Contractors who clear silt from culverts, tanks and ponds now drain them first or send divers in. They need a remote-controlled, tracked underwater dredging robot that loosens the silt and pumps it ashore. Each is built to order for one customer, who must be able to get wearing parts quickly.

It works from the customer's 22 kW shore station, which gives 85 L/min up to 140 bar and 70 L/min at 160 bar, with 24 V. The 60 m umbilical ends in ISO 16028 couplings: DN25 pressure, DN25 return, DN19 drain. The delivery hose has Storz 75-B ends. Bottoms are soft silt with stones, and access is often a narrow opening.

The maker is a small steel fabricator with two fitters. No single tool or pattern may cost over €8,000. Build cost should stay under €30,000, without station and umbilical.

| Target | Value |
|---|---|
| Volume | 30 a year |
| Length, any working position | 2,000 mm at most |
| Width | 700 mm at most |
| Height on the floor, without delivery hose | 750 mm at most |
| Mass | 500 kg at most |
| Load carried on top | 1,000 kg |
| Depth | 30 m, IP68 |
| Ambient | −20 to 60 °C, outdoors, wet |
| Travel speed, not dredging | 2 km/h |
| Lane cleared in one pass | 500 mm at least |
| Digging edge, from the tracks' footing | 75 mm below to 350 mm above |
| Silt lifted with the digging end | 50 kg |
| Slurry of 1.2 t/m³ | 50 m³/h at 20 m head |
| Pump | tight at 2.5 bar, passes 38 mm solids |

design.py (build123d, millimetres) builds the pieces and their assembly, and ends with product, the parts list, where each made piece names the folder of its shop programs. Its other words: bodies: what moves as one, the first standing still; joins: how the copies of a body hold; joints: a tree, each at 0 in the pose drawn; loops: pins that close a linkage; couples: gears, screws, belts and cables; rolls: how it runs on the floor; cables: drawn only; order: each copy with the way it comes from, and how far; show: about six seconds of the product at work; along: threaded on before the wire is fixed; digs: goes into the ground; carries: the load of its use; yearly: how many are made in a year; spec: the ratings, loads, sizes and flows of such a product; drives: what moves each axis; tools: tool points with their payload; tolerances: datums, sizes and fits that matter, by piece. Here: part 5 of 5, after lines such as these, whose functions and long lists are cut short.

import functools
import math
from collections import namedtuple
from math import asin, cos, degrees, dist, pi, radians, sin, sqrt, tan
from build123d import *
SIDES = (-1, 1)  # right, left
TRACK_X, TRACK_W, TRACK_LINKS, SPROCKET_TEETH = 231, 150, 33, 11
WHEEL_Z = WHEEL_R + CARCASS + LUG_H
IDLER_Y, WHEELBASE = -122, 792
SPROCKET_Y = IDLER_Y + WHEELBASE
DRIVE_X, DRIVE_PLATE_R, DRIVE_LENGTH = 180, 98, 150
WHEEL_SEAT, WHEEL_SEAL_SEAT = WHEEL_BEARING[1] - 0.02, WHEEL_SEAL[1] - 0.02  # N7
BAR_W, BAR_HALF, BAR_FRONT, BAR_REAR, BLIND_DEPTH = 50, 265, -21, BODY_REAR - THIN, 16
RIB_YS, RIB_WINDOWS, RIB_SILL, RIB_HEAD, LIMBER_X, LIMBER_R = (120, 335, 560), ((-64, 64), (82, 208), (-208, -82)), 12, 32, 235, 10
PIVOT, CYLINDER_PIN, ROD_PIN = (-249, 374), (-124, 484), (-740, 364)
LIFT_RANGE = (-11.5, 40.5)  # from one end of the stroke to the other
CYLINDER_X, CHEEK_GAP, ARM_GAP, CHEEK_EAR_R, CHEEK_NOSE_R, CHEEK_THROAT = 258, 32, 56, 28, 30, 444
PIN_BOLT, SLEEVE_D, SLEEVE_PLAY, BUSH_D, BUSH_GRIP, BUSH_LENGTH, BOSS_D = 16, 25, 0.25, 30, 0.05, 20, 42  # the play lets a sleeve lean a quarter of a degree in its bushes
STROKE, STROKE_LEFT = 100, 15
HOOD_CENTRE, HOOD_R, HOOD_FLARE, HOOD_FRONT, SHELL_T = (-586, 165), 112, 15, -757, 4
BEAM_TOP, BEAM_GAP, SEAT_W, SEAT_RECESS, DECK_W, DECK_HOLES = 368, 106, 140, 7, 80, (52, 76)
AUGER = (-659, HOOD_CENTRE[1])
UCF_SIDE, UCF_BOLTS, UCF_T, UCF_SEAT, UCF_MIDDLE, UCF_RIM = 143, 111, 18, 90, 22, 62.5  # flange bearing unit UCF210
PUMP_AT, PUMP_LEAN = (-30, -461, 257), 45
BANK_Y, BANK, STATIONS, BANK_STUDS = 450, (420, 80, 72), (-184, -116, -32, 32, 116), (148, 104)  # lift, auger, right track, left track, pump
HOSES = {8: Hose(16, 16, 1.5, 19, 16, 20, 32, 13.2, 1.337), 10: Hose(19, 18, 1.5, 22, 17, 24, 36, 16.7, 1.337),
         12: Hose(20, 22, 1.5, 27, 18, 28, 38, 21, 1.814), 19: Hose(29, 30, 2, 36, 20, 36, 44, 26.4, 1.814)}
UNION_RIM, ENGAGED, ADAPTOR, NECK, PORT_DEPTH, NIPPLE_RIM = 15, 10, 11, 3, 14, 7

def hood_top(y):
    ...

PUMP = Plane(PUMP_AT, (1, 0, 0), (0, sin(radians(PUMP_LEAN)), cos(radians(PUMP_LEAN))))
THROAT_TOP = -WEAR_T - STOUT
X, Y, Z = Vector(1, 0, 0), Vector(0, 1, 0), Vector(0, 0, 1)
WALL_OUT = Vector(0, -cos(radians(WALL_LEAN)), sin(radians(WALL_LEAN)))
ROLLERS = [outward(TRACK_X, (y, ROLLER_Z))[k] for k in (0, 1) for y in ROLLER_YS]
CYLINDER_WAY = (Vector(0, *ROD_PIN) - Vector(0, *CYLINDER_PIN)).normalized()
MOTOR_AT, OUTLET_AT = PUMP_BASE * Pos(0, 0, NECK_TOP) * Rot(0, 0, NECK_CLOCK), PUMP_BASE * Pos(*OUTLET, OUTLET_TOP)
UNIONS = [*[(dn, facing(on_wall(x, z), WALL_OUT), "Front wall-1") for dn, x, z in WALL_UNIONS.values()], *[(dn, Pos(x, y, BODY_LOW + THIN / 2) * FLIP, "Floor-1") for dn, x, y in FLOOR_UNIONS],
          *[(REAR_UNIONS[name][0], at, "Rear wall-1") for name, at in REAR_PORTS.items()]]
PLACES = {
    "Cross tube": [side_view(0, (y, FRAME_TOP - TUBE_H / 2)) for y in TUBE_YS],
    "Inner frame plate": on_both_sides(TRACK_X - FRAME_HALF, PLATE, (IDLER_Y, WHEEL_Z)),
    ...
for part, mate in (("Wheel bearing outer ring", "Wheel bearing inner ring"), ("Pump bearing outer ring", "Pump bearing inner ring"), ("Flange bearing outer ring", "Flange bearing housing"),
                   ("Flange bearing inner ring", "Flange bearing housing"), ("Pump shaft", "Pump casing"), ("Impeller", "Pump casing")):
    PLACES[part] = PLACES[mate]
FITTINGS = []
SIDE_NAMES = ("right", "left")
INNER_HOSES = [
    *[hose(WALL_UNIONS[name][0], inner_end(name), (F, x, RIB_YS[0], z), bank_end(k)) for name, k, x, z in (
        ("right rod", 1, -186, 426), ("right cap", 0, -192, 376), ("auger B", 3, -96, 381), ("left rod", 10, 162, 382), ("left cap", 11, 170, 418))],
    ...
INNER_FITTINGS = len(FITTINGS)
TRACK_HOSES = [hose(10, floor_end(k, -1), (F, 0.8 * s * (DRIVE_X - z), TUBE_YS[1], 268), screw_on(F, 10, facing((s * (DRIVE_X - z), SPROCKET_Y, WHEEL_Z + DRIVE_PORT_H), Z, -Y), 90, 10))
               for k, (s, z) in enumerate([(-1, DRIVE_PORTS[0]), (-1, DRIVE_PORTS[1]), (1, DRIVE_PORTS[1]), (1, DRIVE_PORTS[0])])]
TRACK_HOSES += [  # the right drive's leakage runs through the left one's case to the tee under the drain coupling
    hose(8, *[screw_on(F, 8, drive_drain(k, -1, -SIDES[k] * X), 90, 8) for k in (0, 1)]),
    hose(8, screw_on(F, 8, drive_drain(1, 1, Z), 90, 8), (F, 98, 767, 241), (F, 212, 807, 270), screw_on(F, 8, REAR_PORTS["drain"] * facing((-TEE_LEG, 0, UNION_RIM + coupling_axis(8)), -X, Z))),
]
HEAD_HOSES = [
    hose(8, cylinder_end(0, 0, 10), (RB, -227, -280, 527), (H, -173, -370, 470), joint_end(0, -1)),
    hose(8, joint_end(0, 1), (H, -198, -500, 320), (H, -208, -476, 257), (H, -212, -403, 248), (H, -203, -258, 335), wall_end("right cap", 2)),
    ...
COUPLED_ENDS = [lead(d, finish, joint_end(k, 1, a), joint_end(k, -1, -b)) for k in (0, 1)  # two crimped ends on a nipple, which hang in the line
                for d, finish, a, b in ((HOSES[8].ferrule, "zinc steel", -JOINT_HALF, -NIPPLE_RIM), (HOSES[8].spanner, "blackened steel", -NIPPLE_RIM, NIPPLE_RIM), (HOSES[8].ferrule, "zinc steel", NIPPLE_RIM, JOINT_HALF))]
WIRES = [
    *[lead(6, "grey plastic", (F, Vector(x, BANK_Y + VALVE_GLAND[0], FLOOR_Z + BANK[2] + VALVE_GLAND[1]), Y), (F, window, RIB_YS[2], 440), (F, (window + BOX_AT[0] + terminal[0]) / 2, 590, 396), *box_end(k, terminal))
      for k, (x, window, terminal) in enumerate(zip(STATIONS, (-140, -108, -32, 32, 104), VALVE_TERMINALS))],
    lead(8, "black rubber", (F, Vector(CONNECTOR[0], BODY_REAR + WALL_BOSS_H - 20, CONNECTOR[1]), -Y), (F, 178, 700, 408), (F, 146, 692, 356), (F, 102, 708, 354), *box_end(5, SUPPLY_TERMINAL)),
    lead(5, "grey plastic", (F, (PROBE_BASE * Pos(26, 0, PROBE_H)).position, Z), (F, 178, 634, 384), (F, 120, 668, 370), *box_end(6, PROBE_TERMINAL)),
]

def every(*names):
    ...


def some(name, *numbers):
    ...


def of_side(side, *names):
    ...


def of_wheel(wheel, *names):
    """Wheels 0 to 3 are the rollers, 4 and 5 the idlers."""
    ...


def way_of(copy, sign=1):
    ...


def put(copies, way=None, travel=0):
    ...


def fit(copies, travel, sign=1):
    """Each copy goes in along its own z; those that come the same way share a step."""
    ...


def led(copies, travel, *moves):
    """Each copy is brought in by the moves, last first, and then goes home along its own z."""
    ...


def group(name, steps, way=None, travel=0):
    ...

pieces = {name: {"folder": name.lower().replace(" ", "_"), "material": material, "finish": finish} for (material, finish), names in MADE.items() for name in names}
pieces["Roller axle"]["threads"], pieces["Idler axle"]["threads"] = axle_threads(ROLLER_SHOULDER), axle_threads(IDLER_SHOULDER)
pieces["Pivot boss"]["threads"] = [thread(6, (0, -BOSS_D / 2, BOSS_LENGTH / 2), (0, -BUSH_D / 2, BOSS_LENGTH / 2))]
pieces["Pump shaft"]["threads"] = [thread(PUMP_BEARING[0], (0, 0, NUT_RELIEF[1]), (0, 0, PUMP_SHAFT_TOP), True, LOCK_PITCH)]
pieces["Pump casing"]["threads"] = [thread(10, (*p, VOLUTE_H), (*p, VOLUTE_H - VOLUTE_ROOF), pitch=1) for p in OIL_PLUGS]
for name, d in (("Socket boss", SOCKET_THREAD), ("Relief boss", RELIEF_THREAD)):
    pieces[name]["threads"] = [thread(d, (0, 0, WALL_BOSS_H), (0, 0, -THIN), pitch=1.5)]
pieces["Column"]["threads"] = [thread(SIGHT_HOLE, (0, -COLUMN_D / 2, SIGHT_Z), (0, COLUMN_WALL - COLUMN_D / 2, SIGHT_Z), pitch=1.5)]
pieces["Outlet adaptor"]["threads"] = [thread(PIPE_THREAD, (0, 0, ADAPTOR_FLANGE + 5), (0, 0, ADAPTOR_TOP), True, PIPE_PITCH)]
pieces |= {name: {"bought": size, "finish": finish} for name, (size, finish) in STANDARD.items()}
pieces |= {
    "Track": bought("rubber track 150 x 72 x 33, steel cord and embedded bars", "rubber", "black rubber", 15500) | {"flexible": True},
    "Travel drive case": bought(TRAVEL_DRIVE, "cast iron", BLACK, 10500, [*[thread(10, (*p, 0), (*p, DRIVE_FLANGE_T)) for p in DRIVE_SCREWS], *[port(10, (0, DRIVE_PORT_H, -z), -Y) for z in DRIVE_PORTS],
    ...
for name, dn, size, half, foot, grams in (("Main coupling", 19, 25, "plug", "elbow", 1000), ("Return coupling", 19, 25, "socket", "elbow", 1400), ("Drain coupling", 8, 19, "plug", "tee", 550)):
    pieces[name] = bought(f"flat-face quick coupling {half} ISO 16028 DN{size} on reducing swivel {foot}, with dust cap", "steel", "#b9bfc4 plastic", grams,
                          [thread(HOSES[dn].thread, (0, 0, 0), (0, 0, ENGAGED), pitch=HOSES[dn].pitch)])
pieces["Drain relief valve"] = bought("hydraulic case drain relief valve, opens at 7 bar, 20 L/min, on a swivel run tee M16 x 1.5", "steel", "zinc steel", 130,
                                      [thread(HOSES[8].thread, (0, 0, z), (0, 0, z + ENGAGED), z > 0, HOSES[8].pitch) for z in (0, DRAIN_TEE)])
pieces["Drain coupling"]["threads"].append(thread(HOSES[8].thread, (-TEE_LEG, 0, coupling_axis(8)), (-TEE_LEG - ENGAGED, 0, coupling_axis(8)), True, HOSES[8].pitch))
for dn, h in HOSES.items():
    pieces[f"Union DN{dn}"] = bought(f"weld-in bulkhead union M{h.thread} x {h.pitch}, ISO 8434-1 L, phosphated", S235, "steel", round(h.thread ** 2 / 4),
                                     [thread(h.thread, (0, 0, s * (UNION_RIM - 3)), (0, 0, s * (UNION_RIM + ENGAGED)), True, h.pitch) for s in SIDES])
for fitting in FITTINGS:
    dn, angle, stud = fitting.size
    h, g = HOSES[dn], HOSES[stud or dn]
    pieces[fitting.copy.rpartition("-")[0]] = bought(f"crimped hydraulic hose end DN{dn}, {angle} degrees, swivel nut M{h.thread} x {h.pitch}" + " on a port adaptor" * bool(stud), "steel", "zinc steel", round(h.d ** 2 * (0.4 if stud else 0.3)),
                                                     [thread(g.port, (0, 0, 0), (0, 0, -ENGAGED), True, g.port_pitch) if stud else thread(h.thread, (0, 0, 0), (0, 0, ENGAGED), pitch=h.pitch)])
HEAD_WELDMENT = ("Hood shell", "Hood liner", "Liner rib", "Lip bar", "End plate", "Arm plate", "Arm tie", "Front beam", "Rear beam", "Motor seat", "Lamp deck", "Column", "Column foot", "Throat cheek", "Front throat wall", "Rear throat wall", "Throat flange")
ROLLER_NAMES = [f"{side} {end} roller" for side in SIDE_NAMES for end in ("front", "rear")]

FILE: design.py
bodies = {
    "frame": [],
    "head": every(*HEAD_WELDMENT, "Long sleeve", "Arm washer", "Arm bolt", "Eye spacer", "Gearbox case", "Gearbox cover", "Oil compensator", "Gearbox bolt, thread lock", "Neck plug", "Sight plug", "Flange bearing housing", "Flange bearing outer ring",
                  "Flange bearing bolt", "Flange bearing washer", "Flange bearing nut, thread lock", "Auger motor case", "Auger motor screw, thread lock", "Pump casing", "Pump bearing outer ring", "Bearing spacer", "Seal seat", "Motor O-ring", "Pump lip seal", "Oil plug", "Wear plate",
                  "Seal plate", "Seal plate O-ring", "Seal plate screw, thread lock", "Casing O-ring", "Throat O-ring", "Wear plate bolt, thread lock", "Throat bolt, thread lock", "Pump motor case", "Pump motor screw, thread lock", "Outlet adaptor", "Outlet coupling", "Outlet O-ring", "Outlet set screw, thread lock", "Vent plug, thread lock")
    + some("Pin nut", 1, 2, 3, 4),
    "auger": every("Gearbox output shaft", "Auger shaft", "Right flight", "Left flight", "Cross bolt", "Cross bolt nut", "Flange bearing inner ring", "Flange bearing set screw, thread lock"),
    "auger motor": every("Auger motor shaft", "Coupling hub", "Coupling spider", "Coupling screw, thread lock", "Gearbox input shaft"),
    "impeller": every("Impeller", "Pump shaft", "Pump bearing inner ring", "Bearing lock nut, thread lock", "Seal head", "Impeller shim", "Impeller key", "Impeller cap", "Impeller bolt, thread lock", "Pump motor shaft"),
    **{name: [f"Roller axle-{k + 1}", *of_wheel(k, "Roller", "Wheel bearing inner ring", "Wheel collar", "Collar O-ring", "Seal shield", "Axle washer", "Axle nut")] for k, name in enumerate(ROLLER_NAMES)},
}
joints = [
    {"name": "lift", "type": "hinge", "on": "frame", "moves": "head", "at": [0, *PIVOT], "axis": [-1, 0, 0], "range": list(LIFT_RANGE)},
    {"name": "auger", "type": "hinge", "on": "head", "moves": "auger", "at": [0, *AUGER], "axis": [1, 0, 0]},
    {"name": "auger motor", "type": "hinge", "on": "head", "moves": "auger motor", "at": [0, AUGER[0], BEAM_TOP], "axis": [0, 0, 1]},
    {"name": "impeller", "type": "hinge", "on": "head", "moves": "impeller", "at": list(PUMP_AT), "axis": list(PUMP.z_dir)},
    *[{"name": name, "type": "hinge", "on": "frame", "moves": name, "at": list(at.position), "axis": [1, 0, 0]} for name, at in zip(ROLLER_NAMES, ROLLERS)],
]
loops, couples = [], [{"follows": "auger motor", "drive": "auger", "ratio": 1, "between": ["Gearbox input shaft-1", "Gearbox output shaft-1"], "unit": True}]
drives = [
    # both cylinders pull, 22 kN each on the shortest lever; the brake is the load-holding valve
    {"joint": "lift", "by": ["Cylinder barrel-1", "Cylinder rod-1"], "rated": 2200, "peak": 2650, "speed": 12, "brake": True},
    # the cross-port reliefs open at 135 bar, under what the gearbox bears
    {"joint": "auger", "by": ["Auger motor case-1", "Auger motor shaft-1"], "rated": 130, "peak": 150, "speed": 1200},
    # 25 mL at 125 bar and 88% give 44 N m; stalled, the motor sees the station's 160 bar
    {"joint": "impeller", "by": ["Pump motor case-1", "Pump motor shaft-1"], "rated": 44, "peak": 57, "speed": 13200},
]
for k, (s, side) in enumerate(zip(SIDES, SIDE_NAMES)):
    n = k + 1
    bodies |= {f"{side} sprocket": of_side(k, "Sprocket", "Travel drive hub", "Sprocket screw, thread lock"), f"{side} idler": [f"Idler-{n}", *of_side(k, "Idler bearing outer ring"), *of_wheel(4 + k, "Wheel seal", "V-ring")],
               f"{side} barrel": [f"Cylinder barrel-{n}"], f"{side} rod": [f"Cylinder rod-{n}"]}
    joints += [{"name": f"{side} track", "type": "hinge", "on": "frame", "moves": f"{side} sprocket", "at": [s * TRACK_X, SPROCKET_Y, WHEEL_Z], "axis": [1, 0, 0]},
               {"name": f"{side} idler", "type": "hinge", "on": "frame", "moves": f"{side} idler", "at": [s * TRACK_X, IDLER_Y, WHEEL_Z], "axis": [1, 0, 0]},
               {"name": f"{side} barrel", "type": "hinge", "on": "frame", "moves": f"{side} barrel", "at": [s * CYLINDER_X, *CYLINDER_PIN], "axis": [-1, 0, 0]},
               {"name": f"{side} rod", "type": "slide", "on": f"{side} barrel", "moves": f"{side} rod", "at": [s * CYLINDER_X, *ROD_PIN], "axis": list(CYLINDER_WAY), "range": [STROKE_LEFT - STROKE, STROKE_LEFT]}]
    loops.append({"between": [f"{side} rod", "head"], "at": [s * CYLINDER_X, *ROD_PIN], "axis": [1, 0, 0]})
    couples += [{"follows": follower, "drive": f"{side} track", "between": [wheel, f"Sprocket-{n}"], "belt": f"Track-{n}"}
                for follower, wheel in ((f"{side} idler", f"Idler-{n}"), (f"{side} front roller", f"Roller-{4 * k + 1}"), (f"{side} rear roller", f"Roller-{4 * k + 3}"))]
    drives.append({"joint": f"{side} track", "by": [f"Travel drive case-{n}", f"Travel drive hub-{n}"], "rated": 800, "peak": 1000, "speed": 253})
for fitting in FITTINGS:
    if fitting.body != "frame":
        bodies[fitting.body].append(fitting.copy)

# MAG welds, and drawn-arc studs; the body's seams are continuous and leak tested, and those between the lid's bars are ground flush.
# Each pair of cheeks is welded and bored by itself, and both pairs are then welded to the front wall on one mandrel through their bosses.
welds = [*[("Floor-1", copy) for copy in every("Body rail", "Right side", "Left side", "Front wall", "Rear wall", "Rib", "Bilge boss")], *[(stud, "Floor-1") for stud in every("Weld stud")],
         *[(side, copy) for side in ("Right side-1", "Left side-1") for copy in every("Front wall", "Rear wall", "Rib")],
         ("Right side-1", "Long lid bar-1"), ("Left side-1", "Long lid bar-2"), ("Front wall-1", "Cross lid bar-1"), ("Rear wall-1", "Cross lid bar-2"),
         *[(bar, copy) for bar in every("Long lid bar") for copy in every("Cross lid bar", "Rib", "Front wall", "Rear wall")], *[("Gasket keeper-1", bar) for bar in every("Long lid bar", "Cross lid bar")],
         *[("Front wall-1", copy) for copy in every("Outer cheek", "Inner cheek")], *[("Rear wall-1", copy) for copy in every("Rear eye", "Socket boss", "Relief boss")],
         *[(wall, f"Union DN{dn}-{k + 1}") for dn in HOSES for k, wall in enumerate(wall for size, _, wall in UNIONS if size == dn)],
         *[("Hood shell-1", copy) for copy in every("Hood liner", "Liner rib", "Lip bar", "End plate", "Front beam", "Rear beam", "Throat cheek", "Front throat wall", "Rear throat wall") + some("Arm plate", 1, 2)],
         *[(beam, copy) for beam in ("Front beam-1", "Rear beam-1") for copy in every("Motor seat", "Lamp deck") + some("Arm plate", 1, 2)],
         *[("Hood liner-1", copy) for copy in every("Liner rib", "End plate")], ("Column-1", "Motor seat-1"), ("Column-1", "Column foot-1"), *[("Throat flange-1", copy) for copy in every("Throat cheek", "Front throat wall", "Rear throat wall")],
         ("Auger shaft-1", "Right flight-1"), ("Auger shaft-2", "Left flight-1")]
for n in (1, 2):
    inner, outer, end = f"Inner frame plate-{n}", f"Outer frame plate-{n}", f"Frame end-{n}"
    lugs = some("Jack lug", 2, 1) if n == 1 else some("Jack lug", 3, 4)
    hangers, (lower, upper) = of_side(n - 1, "Guide hanger"), of_side(n - 1, "Track guide")
    welds += [*[(tube, copy) for tube in every("Cross tube") for copy in (inner, f"Bearer-{n}")], *[(plate, copy) for plate in (inner, outer) for copy in (f"Frame top-{n}", end, *hangers)], *zip((inner, outer), lugs),
              *[(lower, copy) for copy in (*hangers, end)], (upper, f"Frame top-{n}"), (upper, end),
              (end, "Cross tube-2"), (end, f"Drive plate-{n}"), (end, f"Gusset-{n}"), (f"Drive plate-{n}", f"Gusset-{n}"),
              *[(f"{cheek} cheek-{n}", f"{part}-{n}") for cheek in ("Inner", "Outer") for part in ("Cheek tie", "Pivot boss")],
              ("Hood shell-1", f"Arm plate-{n + 2}"), (f"Arm plate-{n}", f"Arm tie-{n}"), (f"Arm plate-{n + 2}", f"Arm tie-{n}")]
presses = [*[(f"Roller housing-{k + 1}", copy) for k in range(4) for copy in of_wheel(k, "Wheel bearing outer ring", "Wheel seal", "V-ring")],
           *[(f"Idler-{k + 1}", copy) for k in (0, 1) for copy in of_side(k, "Idler bearing outer ring") + of_wheel(4 + k, "Wheel seal", "V-ring")],
           *[(f"Pivot boss-{k + 1}", copy) for k in (0, 1) for copy in of_side(k, "Pivot bush")],
           *[("Pump shaft-1", copy) for copy in every("Pump bearing inner ring")], ("Pump casing-1", "Pump lip seal-1"),
           ("Seal plate-1", "Seal seat-1"), ("Pump shaft-1", "Seal head-1")]


def bearing(name, n):
    return [f"{name} bearing {race} ring-{n}" for race in ("inner", "outer")]


def wheel_bearing(name, n, travel):
    return put(bearing(name, n), way_of(f"{name} bearing inner ring-{n}"), travel)


def collar_steps(wheel, travel):
    return [step for n in (2 * wheel + 1, 2 * wheel + 2) for way in [way_of(f"Wheel collar-{n}")]
            for step in group(f"collar {n}", [put(f"Wheel collar-{n}"), put(f"Collar O-ring-{n}", way, 8)], way, travel)]


def frame_steps(k):
    n, out = k + 1, SIDES[k] * X
    return [put(f"Inner frame plate-{n}"), put([f"Frame top-{n}", *of_side(k, "Guide hanger")], out, 60), put(f"Outer frame plate-{n}", out, 30), put(f"Frame end-{n}", Y, 30), put(f"Drive plate-{n}", Y, 30),
            put(f"Gusset-{n}", Z, 40), *fit(of_side(k, "Track guide"), 20), put(f"Jack lug-{2 * k + 1}", -X, 50), put(f"Jack lug-{2 * k + 2}", X, 50)]


def cheek_steps(k):
    n, out = k + 1, SIDES[k] * X
    return [put(f"Inner cheek-{n}"), put(f"Cheek tie-{n}", out, 40), put(f"Outer cheek-{n}", out, 20), put(f"Pivot boss-{n}", out, 60)]


def roller_steps(k):
    return [put(f"Roller housing-{k + 1}"), put(f"Roller axle-{k + 1}", X, 130), *[wheel_bearing("Wheel", 2 * k + n, 70) for n in (1, 2)], *fit(of_wheel(k, "Wheel seal"), 60), *collar_steps(k, 60)]


def idler_steps(k):
    return [put(f"Idler-{k + 1}"), wheel_bearing("Idler", 2 * k + 1, 30), *fit([f"Idler spacer-{k + 1}"], 40, -1), wheel_bearing("Idler", 2 * k + 2, 30), *fit(of_wheel(4 + k, "Wheel seal"), 15), *collar_steps(4 + k, 15),
            *fit(of_wheel(4 + k, "V-ring"), 15), *fit(of_wheel(4 + k, "Seal shield"), 15)]


def auger_steps(k):
    return [put(f"Auger shaft-{k + 1}"), put(("Right flight-1", "Left flight-1")[k], SIDES[k] * X, 255)]


def cylinder_steps(k):
    n = k + 1
    return [put([f"Cylinder barrel-{n}", f"Cylinder rod-{n}"]), put([f"Short sleeve-{n}", f"Long sleeve-{n + 2}"], X, 60), *fit(of_side(k, "Eye spacer"), 20)]


def bearing_bolt_steps():
    """The rear ones first, over the top of the bearing and inside the liner."""
    steps, wide, corner = [], UCF_BOLTS / 2 + 10, UCF_BOLTS / 2 - 10
    for bolt, at in sorted(zip(every("Flange bearing bolt"), PLACES["Flange bearing bolt"]), key=lambda b: (-round(b[1].position.Y), b[1].position.Z)):
        y, z = at.position.Y - AUGER[0], at.position.Z - AUGER[1]
        way = [(y, z), *[(wide, z + 10), (wide, corner)] * (y > 0 > z), *[(corner, wide)] * (y > 0)]
        steps += led([bolt], 46, *[Vector(0, *b) - Vector(0, *a) for a, b in zip(way, way[1:])], -300 * Y)
    return steps


def inner_fitting_steps():
    """Lowest first; each comes down between the ribs, clear of the lid's bars."""
    steps = []
    for fitting in sorted(FITTINGS[:INNER_FITTINGS], key=lambda f: f.at.position.Z):
        x, y, z = fitting.at.position
        clear = Y * (BAR_FRONT + BAR_W + 3 - y) if y < 0 else Y * 74 if BANK_Y < y < RIB_YS[2] else Y * -90 if RIB_YS[1] < y < BANK_Y else Vector(min(-0.1 * x, 200 - x), -35, 0) if y > BANK_Y else Z
        steps += led([fitting.copy], ENGAGED + 2, clear, 200 * Z)
    return steps


order = [
    # the welded undercarriage
    put(every("Cross tube")), *[step for k in (0, 1) for step in group(f"{SIDE_NAMES[k]} frame", frame_steps(k), SIDES[k] * X, 100)], put(every("Bearer"), Z, 30),
    # drives, idlers, rollers and tracks
    *[put([f"Travel drive case-{k + 1}", f"Travel drive hub-{k + 1}"], SIDES[k] * X, 260) for k in (0, 1)], *led(every("Drive screw, thread lock"), DRIVE_X - 10, 300 * Y),
    *fit(some("Port plug", 1), 15), *fit(every("Sprocket"), 80), *fit(every("Sprocket screw, thread lock"), 40),
    *[step for k in (0, 1) for step in group(f"{SIDE_NAMES[k]} idler wheel", idler_steps(k), -Y, 200)], *fit(every("Idler axle"), 130), *fit(every("Slider"), 40),
    put(every("Jack nut"), Y, 20), put(every("Jack screw"), Y, 70),
    *[step for k in range(4) for step in group(f"roller cartridge {k + 1}", roller_steps(k), way_of(f"Roller housing-{k + 1}", -1), 130)], *led(every("Housing screw, thread lock"), 100, -200 * Z),
    *[step for name in ("V-ring", "Seal shield") for step in fit([copy for k in range(4) for copy in of_wheel(k, name)], 50)], *fit(every("Roller"), 56), *fit(every("Axle washer"), 28), *fit(every("Axle nut"), 25),
    *[put(track) | {"in_place": "wound"} for track in every("Track")],  # levered over the slackened idler, which the jack screws then push forward
    # the welded body
    *group("body", [put("Floor-1"), put(every("Body rail", "Bilge boss"), -Z, 30), put(every("Weld stud"), Z, 30), put(every("Rib"), Z, 30),
                    *group("rear wall", [put("Rear wall-1"), *fit(every("Socket boss", "Relief boss"), 10)], Y, 30), put("Front wall-1", WALL_OUT, 30),
                    *fit(every(*[f"Union DN{dn}" for dn in HOSES]), 60), put("Right side-1", -X, 60), put("Left side-1", X, 60), put(every("Long lid bar"), Z, 30), put(every("Cross lid bar"), Z, 30),
                    put("Gasket keeper-1", Z, 30), *[step for k in (0, 1) for step in group(f"{SIDE_NAMES[k]} cheeks", cheek_steps(k), -Y, 60)], put(every("Rear eye"), Y, 30)], Z, 100),
    *fit(every("Body washer"), 5), *fit(every("Body bolt, thread lock"), 22), *led(every("Grommet"), 20, -60 * X, 150 * Z), *fit(every("Pivot bush"), 25), *fit(every("Grease nipple"), 10),
    # valves and electrics
    *group("valve bank", [put("Manifold-1"), *fit(every("Load-holding valve"), 62), *fit(every("Line relief valve"), 35)], Z, 180),
    {"group": "driver box", "steps": [put("Junction box-1"), put("Driver board-1", Z, 50), put(every("Board screw"), Z, 50), put("Box lid-1", Z, 20), put(every("Box screw"), Z, 15)]},
    {"put": ["@driver box"], "path": [[0, 0, 30], [0, -42, 0], [0, 0, 150]]}, put("Leak probe-1", Z, 180), put(every("Stud nut"), Z, 180),
    put(every("Umbilical socket", "Hull relief valve"), Y, 25), *led(every("Drain relief valve"), ENGAGED + 2, Vector(-40, -40, 0), 200 * Z), *inner_fitting_steps(),
    put(every("Directional valve", "Pump valve"), Z, 100), put(every("Valve screw"), Z, 60),  # after the hose ends, whose spanner comes from above
    *fit(every("Main coupling", "Return coupling", "Drain coupling"), 15),
    # the head
    put(some("Long sleeve", 1), -X, 60), put(some("Long sleeve", 2), X, 60),
    *group("head", [
        *group("hood", [put("Hood shell-1"), *fit(every("Lip bar"), 20), put(every("Liner rib"), -Y, 300), put("Hood liner-1", -Y, 230),
                        *group("bridge", [put("Column-1"), put("Column foot-1", -Z, 30), put("Motor seat-1", Z, 30), put("Front beam-1", -Y, 30), put("Rear beam-1", Y, 30), put("Lamp deck-1", Z, 30)], Z, 100),
                        *group("throat", [put("Throat flange-1"), put(every("Throat cheek"), -PUMP.z_dir, 50), put(every("Front throat wall", "Rear throat wall"), -PUMP.z_dir, 50)], PUMP.z_dir, 60),
                        put(some("Arm plate", 1, 2), Z, 60), put("Arm tie-1", -X, 60), put("Arm tie-2", X, 60), put("Arm plate-3", -X, 30), put("Arm plate-4", X, 30),
                        put("End plate-1", -X, 30), put("End plate-2", X, 30)]),
        *group("auger", [put(every("Gearbox case", "Gearbox cover", "Gearbox input shaft", "Gearbox output shaft")), *fit(every("Oil compensator"), ENGAGED + 2),  # then filled, bled and charged, cover up
                         *[step for k in (0, 1) for step in group(f"{SIDE_NAMES[k]} auger half", auger_steps(k), SIDES[k] * X, 70)], *fit(every("Cross bolt"), 75), *fit(every("Cross bolt nut"), 25),
                         *[put(of_side(k, "Flange bearing housing", "Flange bearing outer ring", "Flange bearing inner ring"), SIDES[k] * X, 60) for k in (0, 1)],
                         *fit(every("Flange bearing set screw, thread lock"), 80)])[:1],
        {"put": ["@auger"], "path": [[0, 0, -5], [0, -300, 0]]},
        *fit(every("Gearbox bolt, thread lock"), 22), put("Coupling hub-1", Z, 160), *fit(some("Coupling screw, thread lock", 1), 25), *fit(every("Neck plug"), 12), put("Coupling spider-1", Z, 100),
        *group("auger drive", [put(every("Auger motor case", "Auger motor shaft")), put("Coupling hub-2", -Z, 50), *fit(some("Coupling screw, thread lock", 2), 12)], Z, 100),
        put(every("Auger motor screw, thread lock"), Z, 32), *fit(every("Sight plug"), 12), *bearing_bolt_steps(), *fit(every("Flange bearing washer"), 25), *fit(every("Flange bearing nut, thread lock"), 22),
        put("Throat O-ring-1", PUMP.z_dir, 10),
        *group("pump", [put("Pump casing-1"), *fit(every("Vent plug, thread lock", "Oil plug"), 15), put("Pump lip seal-1", -PUMP.z_dir, 105),
                        *group("pump rotor", [put("Pump shaft-1"), *[put(bearing("Pump", n), PUMP.z_dir, 50) for n in (1, 2)], *fit(every("Bearing lock nut, thread lock"), 12)], PUMP.z_dir, 130),
                        put("Bearing spacer-1", PUMP.z_dir, 20), *group("seal plate", [put("Seal plate-1"), put("Seal plate O-ring-1", PUMP.z_dir, 15), put("Seal seat-1", -PUMP.z_dir, 30)], -PUMP.z_dir, 95),
                        *fit(every("Seal plate screw, thread lock"), 85), put("Seal head-1", -PUMP.z_dir, 95), put("Impeller shim-1", -PUMP.z_dir, 70), put("Impeller key-1", X, 10), put("Impeller-1", -PUMP.z_dir, 70), *fit(every("Impeller cap"), 40), *fit(every("Impeller bolt, thread lock"), 60),
                        put("Casing O-ring-1", -PUMP.z_dir, 10), put("Wear plate-1", -PUMP.z_dir, 30), *fit(every("Wear plate bolt, thread lock"), 30), put("Motor O-ring-1", PUMP.z_dir, 10), put(every("Pump motor case", "Pump motor shaft"), PUMP.z_dir, 50),
                        *fit(every("Pump motor screw, thread lock"), 30), *group("outlet", [put("Outlet adaptor-1"), put("Outlet O-ring-1", -PUMP.z_dir, 15), put("Outlet coupling-1", PUMP.z_dir, 25)], PUMP.z_dir, 35), *fit(every("Outlet set screw, thread lock"), 16)],
               PUMP.z_dir, 100),
        *fit(every("Throat bolt, thread lock"), 30)], -Y, 300),
    *fit(some("Arm washer", 1, 2), 10), *fit(some("Arm bolt", 1, 2), 105), *fit(some("Pin nut", 1, 2), 26),
    *[step for k in (0, 1) for step in group(f"{SIDE_NAMES[k]} cylinder", cylinder_steps(k), way_of("Cylinder barrel-1"), 120)],
    *fit(some("Arm washer", 3, 4), 10), *fit(some("Arm bolt", 3, 4) + every("Cheek bolt"), 105), *fit(some("Pin nut", 3, 4, 5, 6), 26),
    # hoses, and the lid last
    *[step for fitting in FITTINGS[INNER_FITTINGS:] for step in fit([fitting.copy], ENGAGED + 2)],
    put("Stop frame-1", Z, 80), put("Lid gasket-1", Z, 80), put("Lid-1", Z, 80), put(every("Lid washer"), Z, 10), put(every("Lid bolt, thread lock"), Z, 30), *fit(some("Port plug", 2), 15),
]

product = {
    "name": "Tracked underwater dredging robot",
    "yearly": 30,
    "pieces": pieces,
    "bodies": bodies,
    "joins": [[a, b, kind] for kind, pairs in (("weld", welds), ("press", presses)) for a, b in pairs],
    "joints": joints,
    "loops": loops,
    "couples": couples,
    "drives": drives,
    "tools": [{"on": "Hood shell-1", "at": [0, HOOD_FRONT, 2 * HOOD_CENTRE[1] - hood_top(HOOD_FRONT)], "payload_kg": 50}],
    "rolls": {"along": [0, -1, 0], "wheels": [["right track", "Sprocket-1"], ["left track", "Sprocket-2"]]},
    "digs": every("Hood shell", "Lip bar", "End plate", "Right flight", "Left flight"),
    "carries": [{"on": ["Lid-1"], "newtons": 9810}],
    "cables": INNER_HOSES + TRACK_HOSES + HEAD_HOSES + COUPLED_ENDS + WIRES,
    "order": order,
    "show": [{"move": {"lift": 40}, "seconds": 1.2}, {"move": {"roll": 400}, "seconds": 1.2}, {"move": {"lift": 0, "auger": 360, "impeller": 1080}, "seconds": 1.2},
             {"move": {"roll": 800, "auger": 1440, "impeller": 4320}, "seconds": 2.4, "steady": True}],
    "tolerances": {"Idler": {"features": [{"at": [WHEEL_SEAT / 2, 0, s * 8], "size": "JS7"} for s in SIDES]},
                   "Roller housing": {"features": [{"at": [WHEEL_SEAT / 2, 0, s * 33], "size": "JS7"} for s in SIDES]},
                   "Pivot boss": {"features": [{"at": [BUSH_D / 2, 0, 10], "size": "JS7"}]},
                   "Pivot bush": {"features": [{"at": [(BUSH_D + BUSH_GRIP) / 2, 0, -10], "size": "js7"}]}},
    "spec": {"size": [1600, None, None], "grams": 450000,
             "flows": [{"of": "water", "bar": 2.5, "in": list(PUMP.from_local_coords((0, 0, THROAT_TOP - 5))), "out": list((OUTLET_AT * Pos(0, 0, 50)).position), "bore": 38}],
             "depth_m": 30, "ip": 68, "volts": 24, "use": "outdoor, wet", "celsius": [-20, 60]},
}
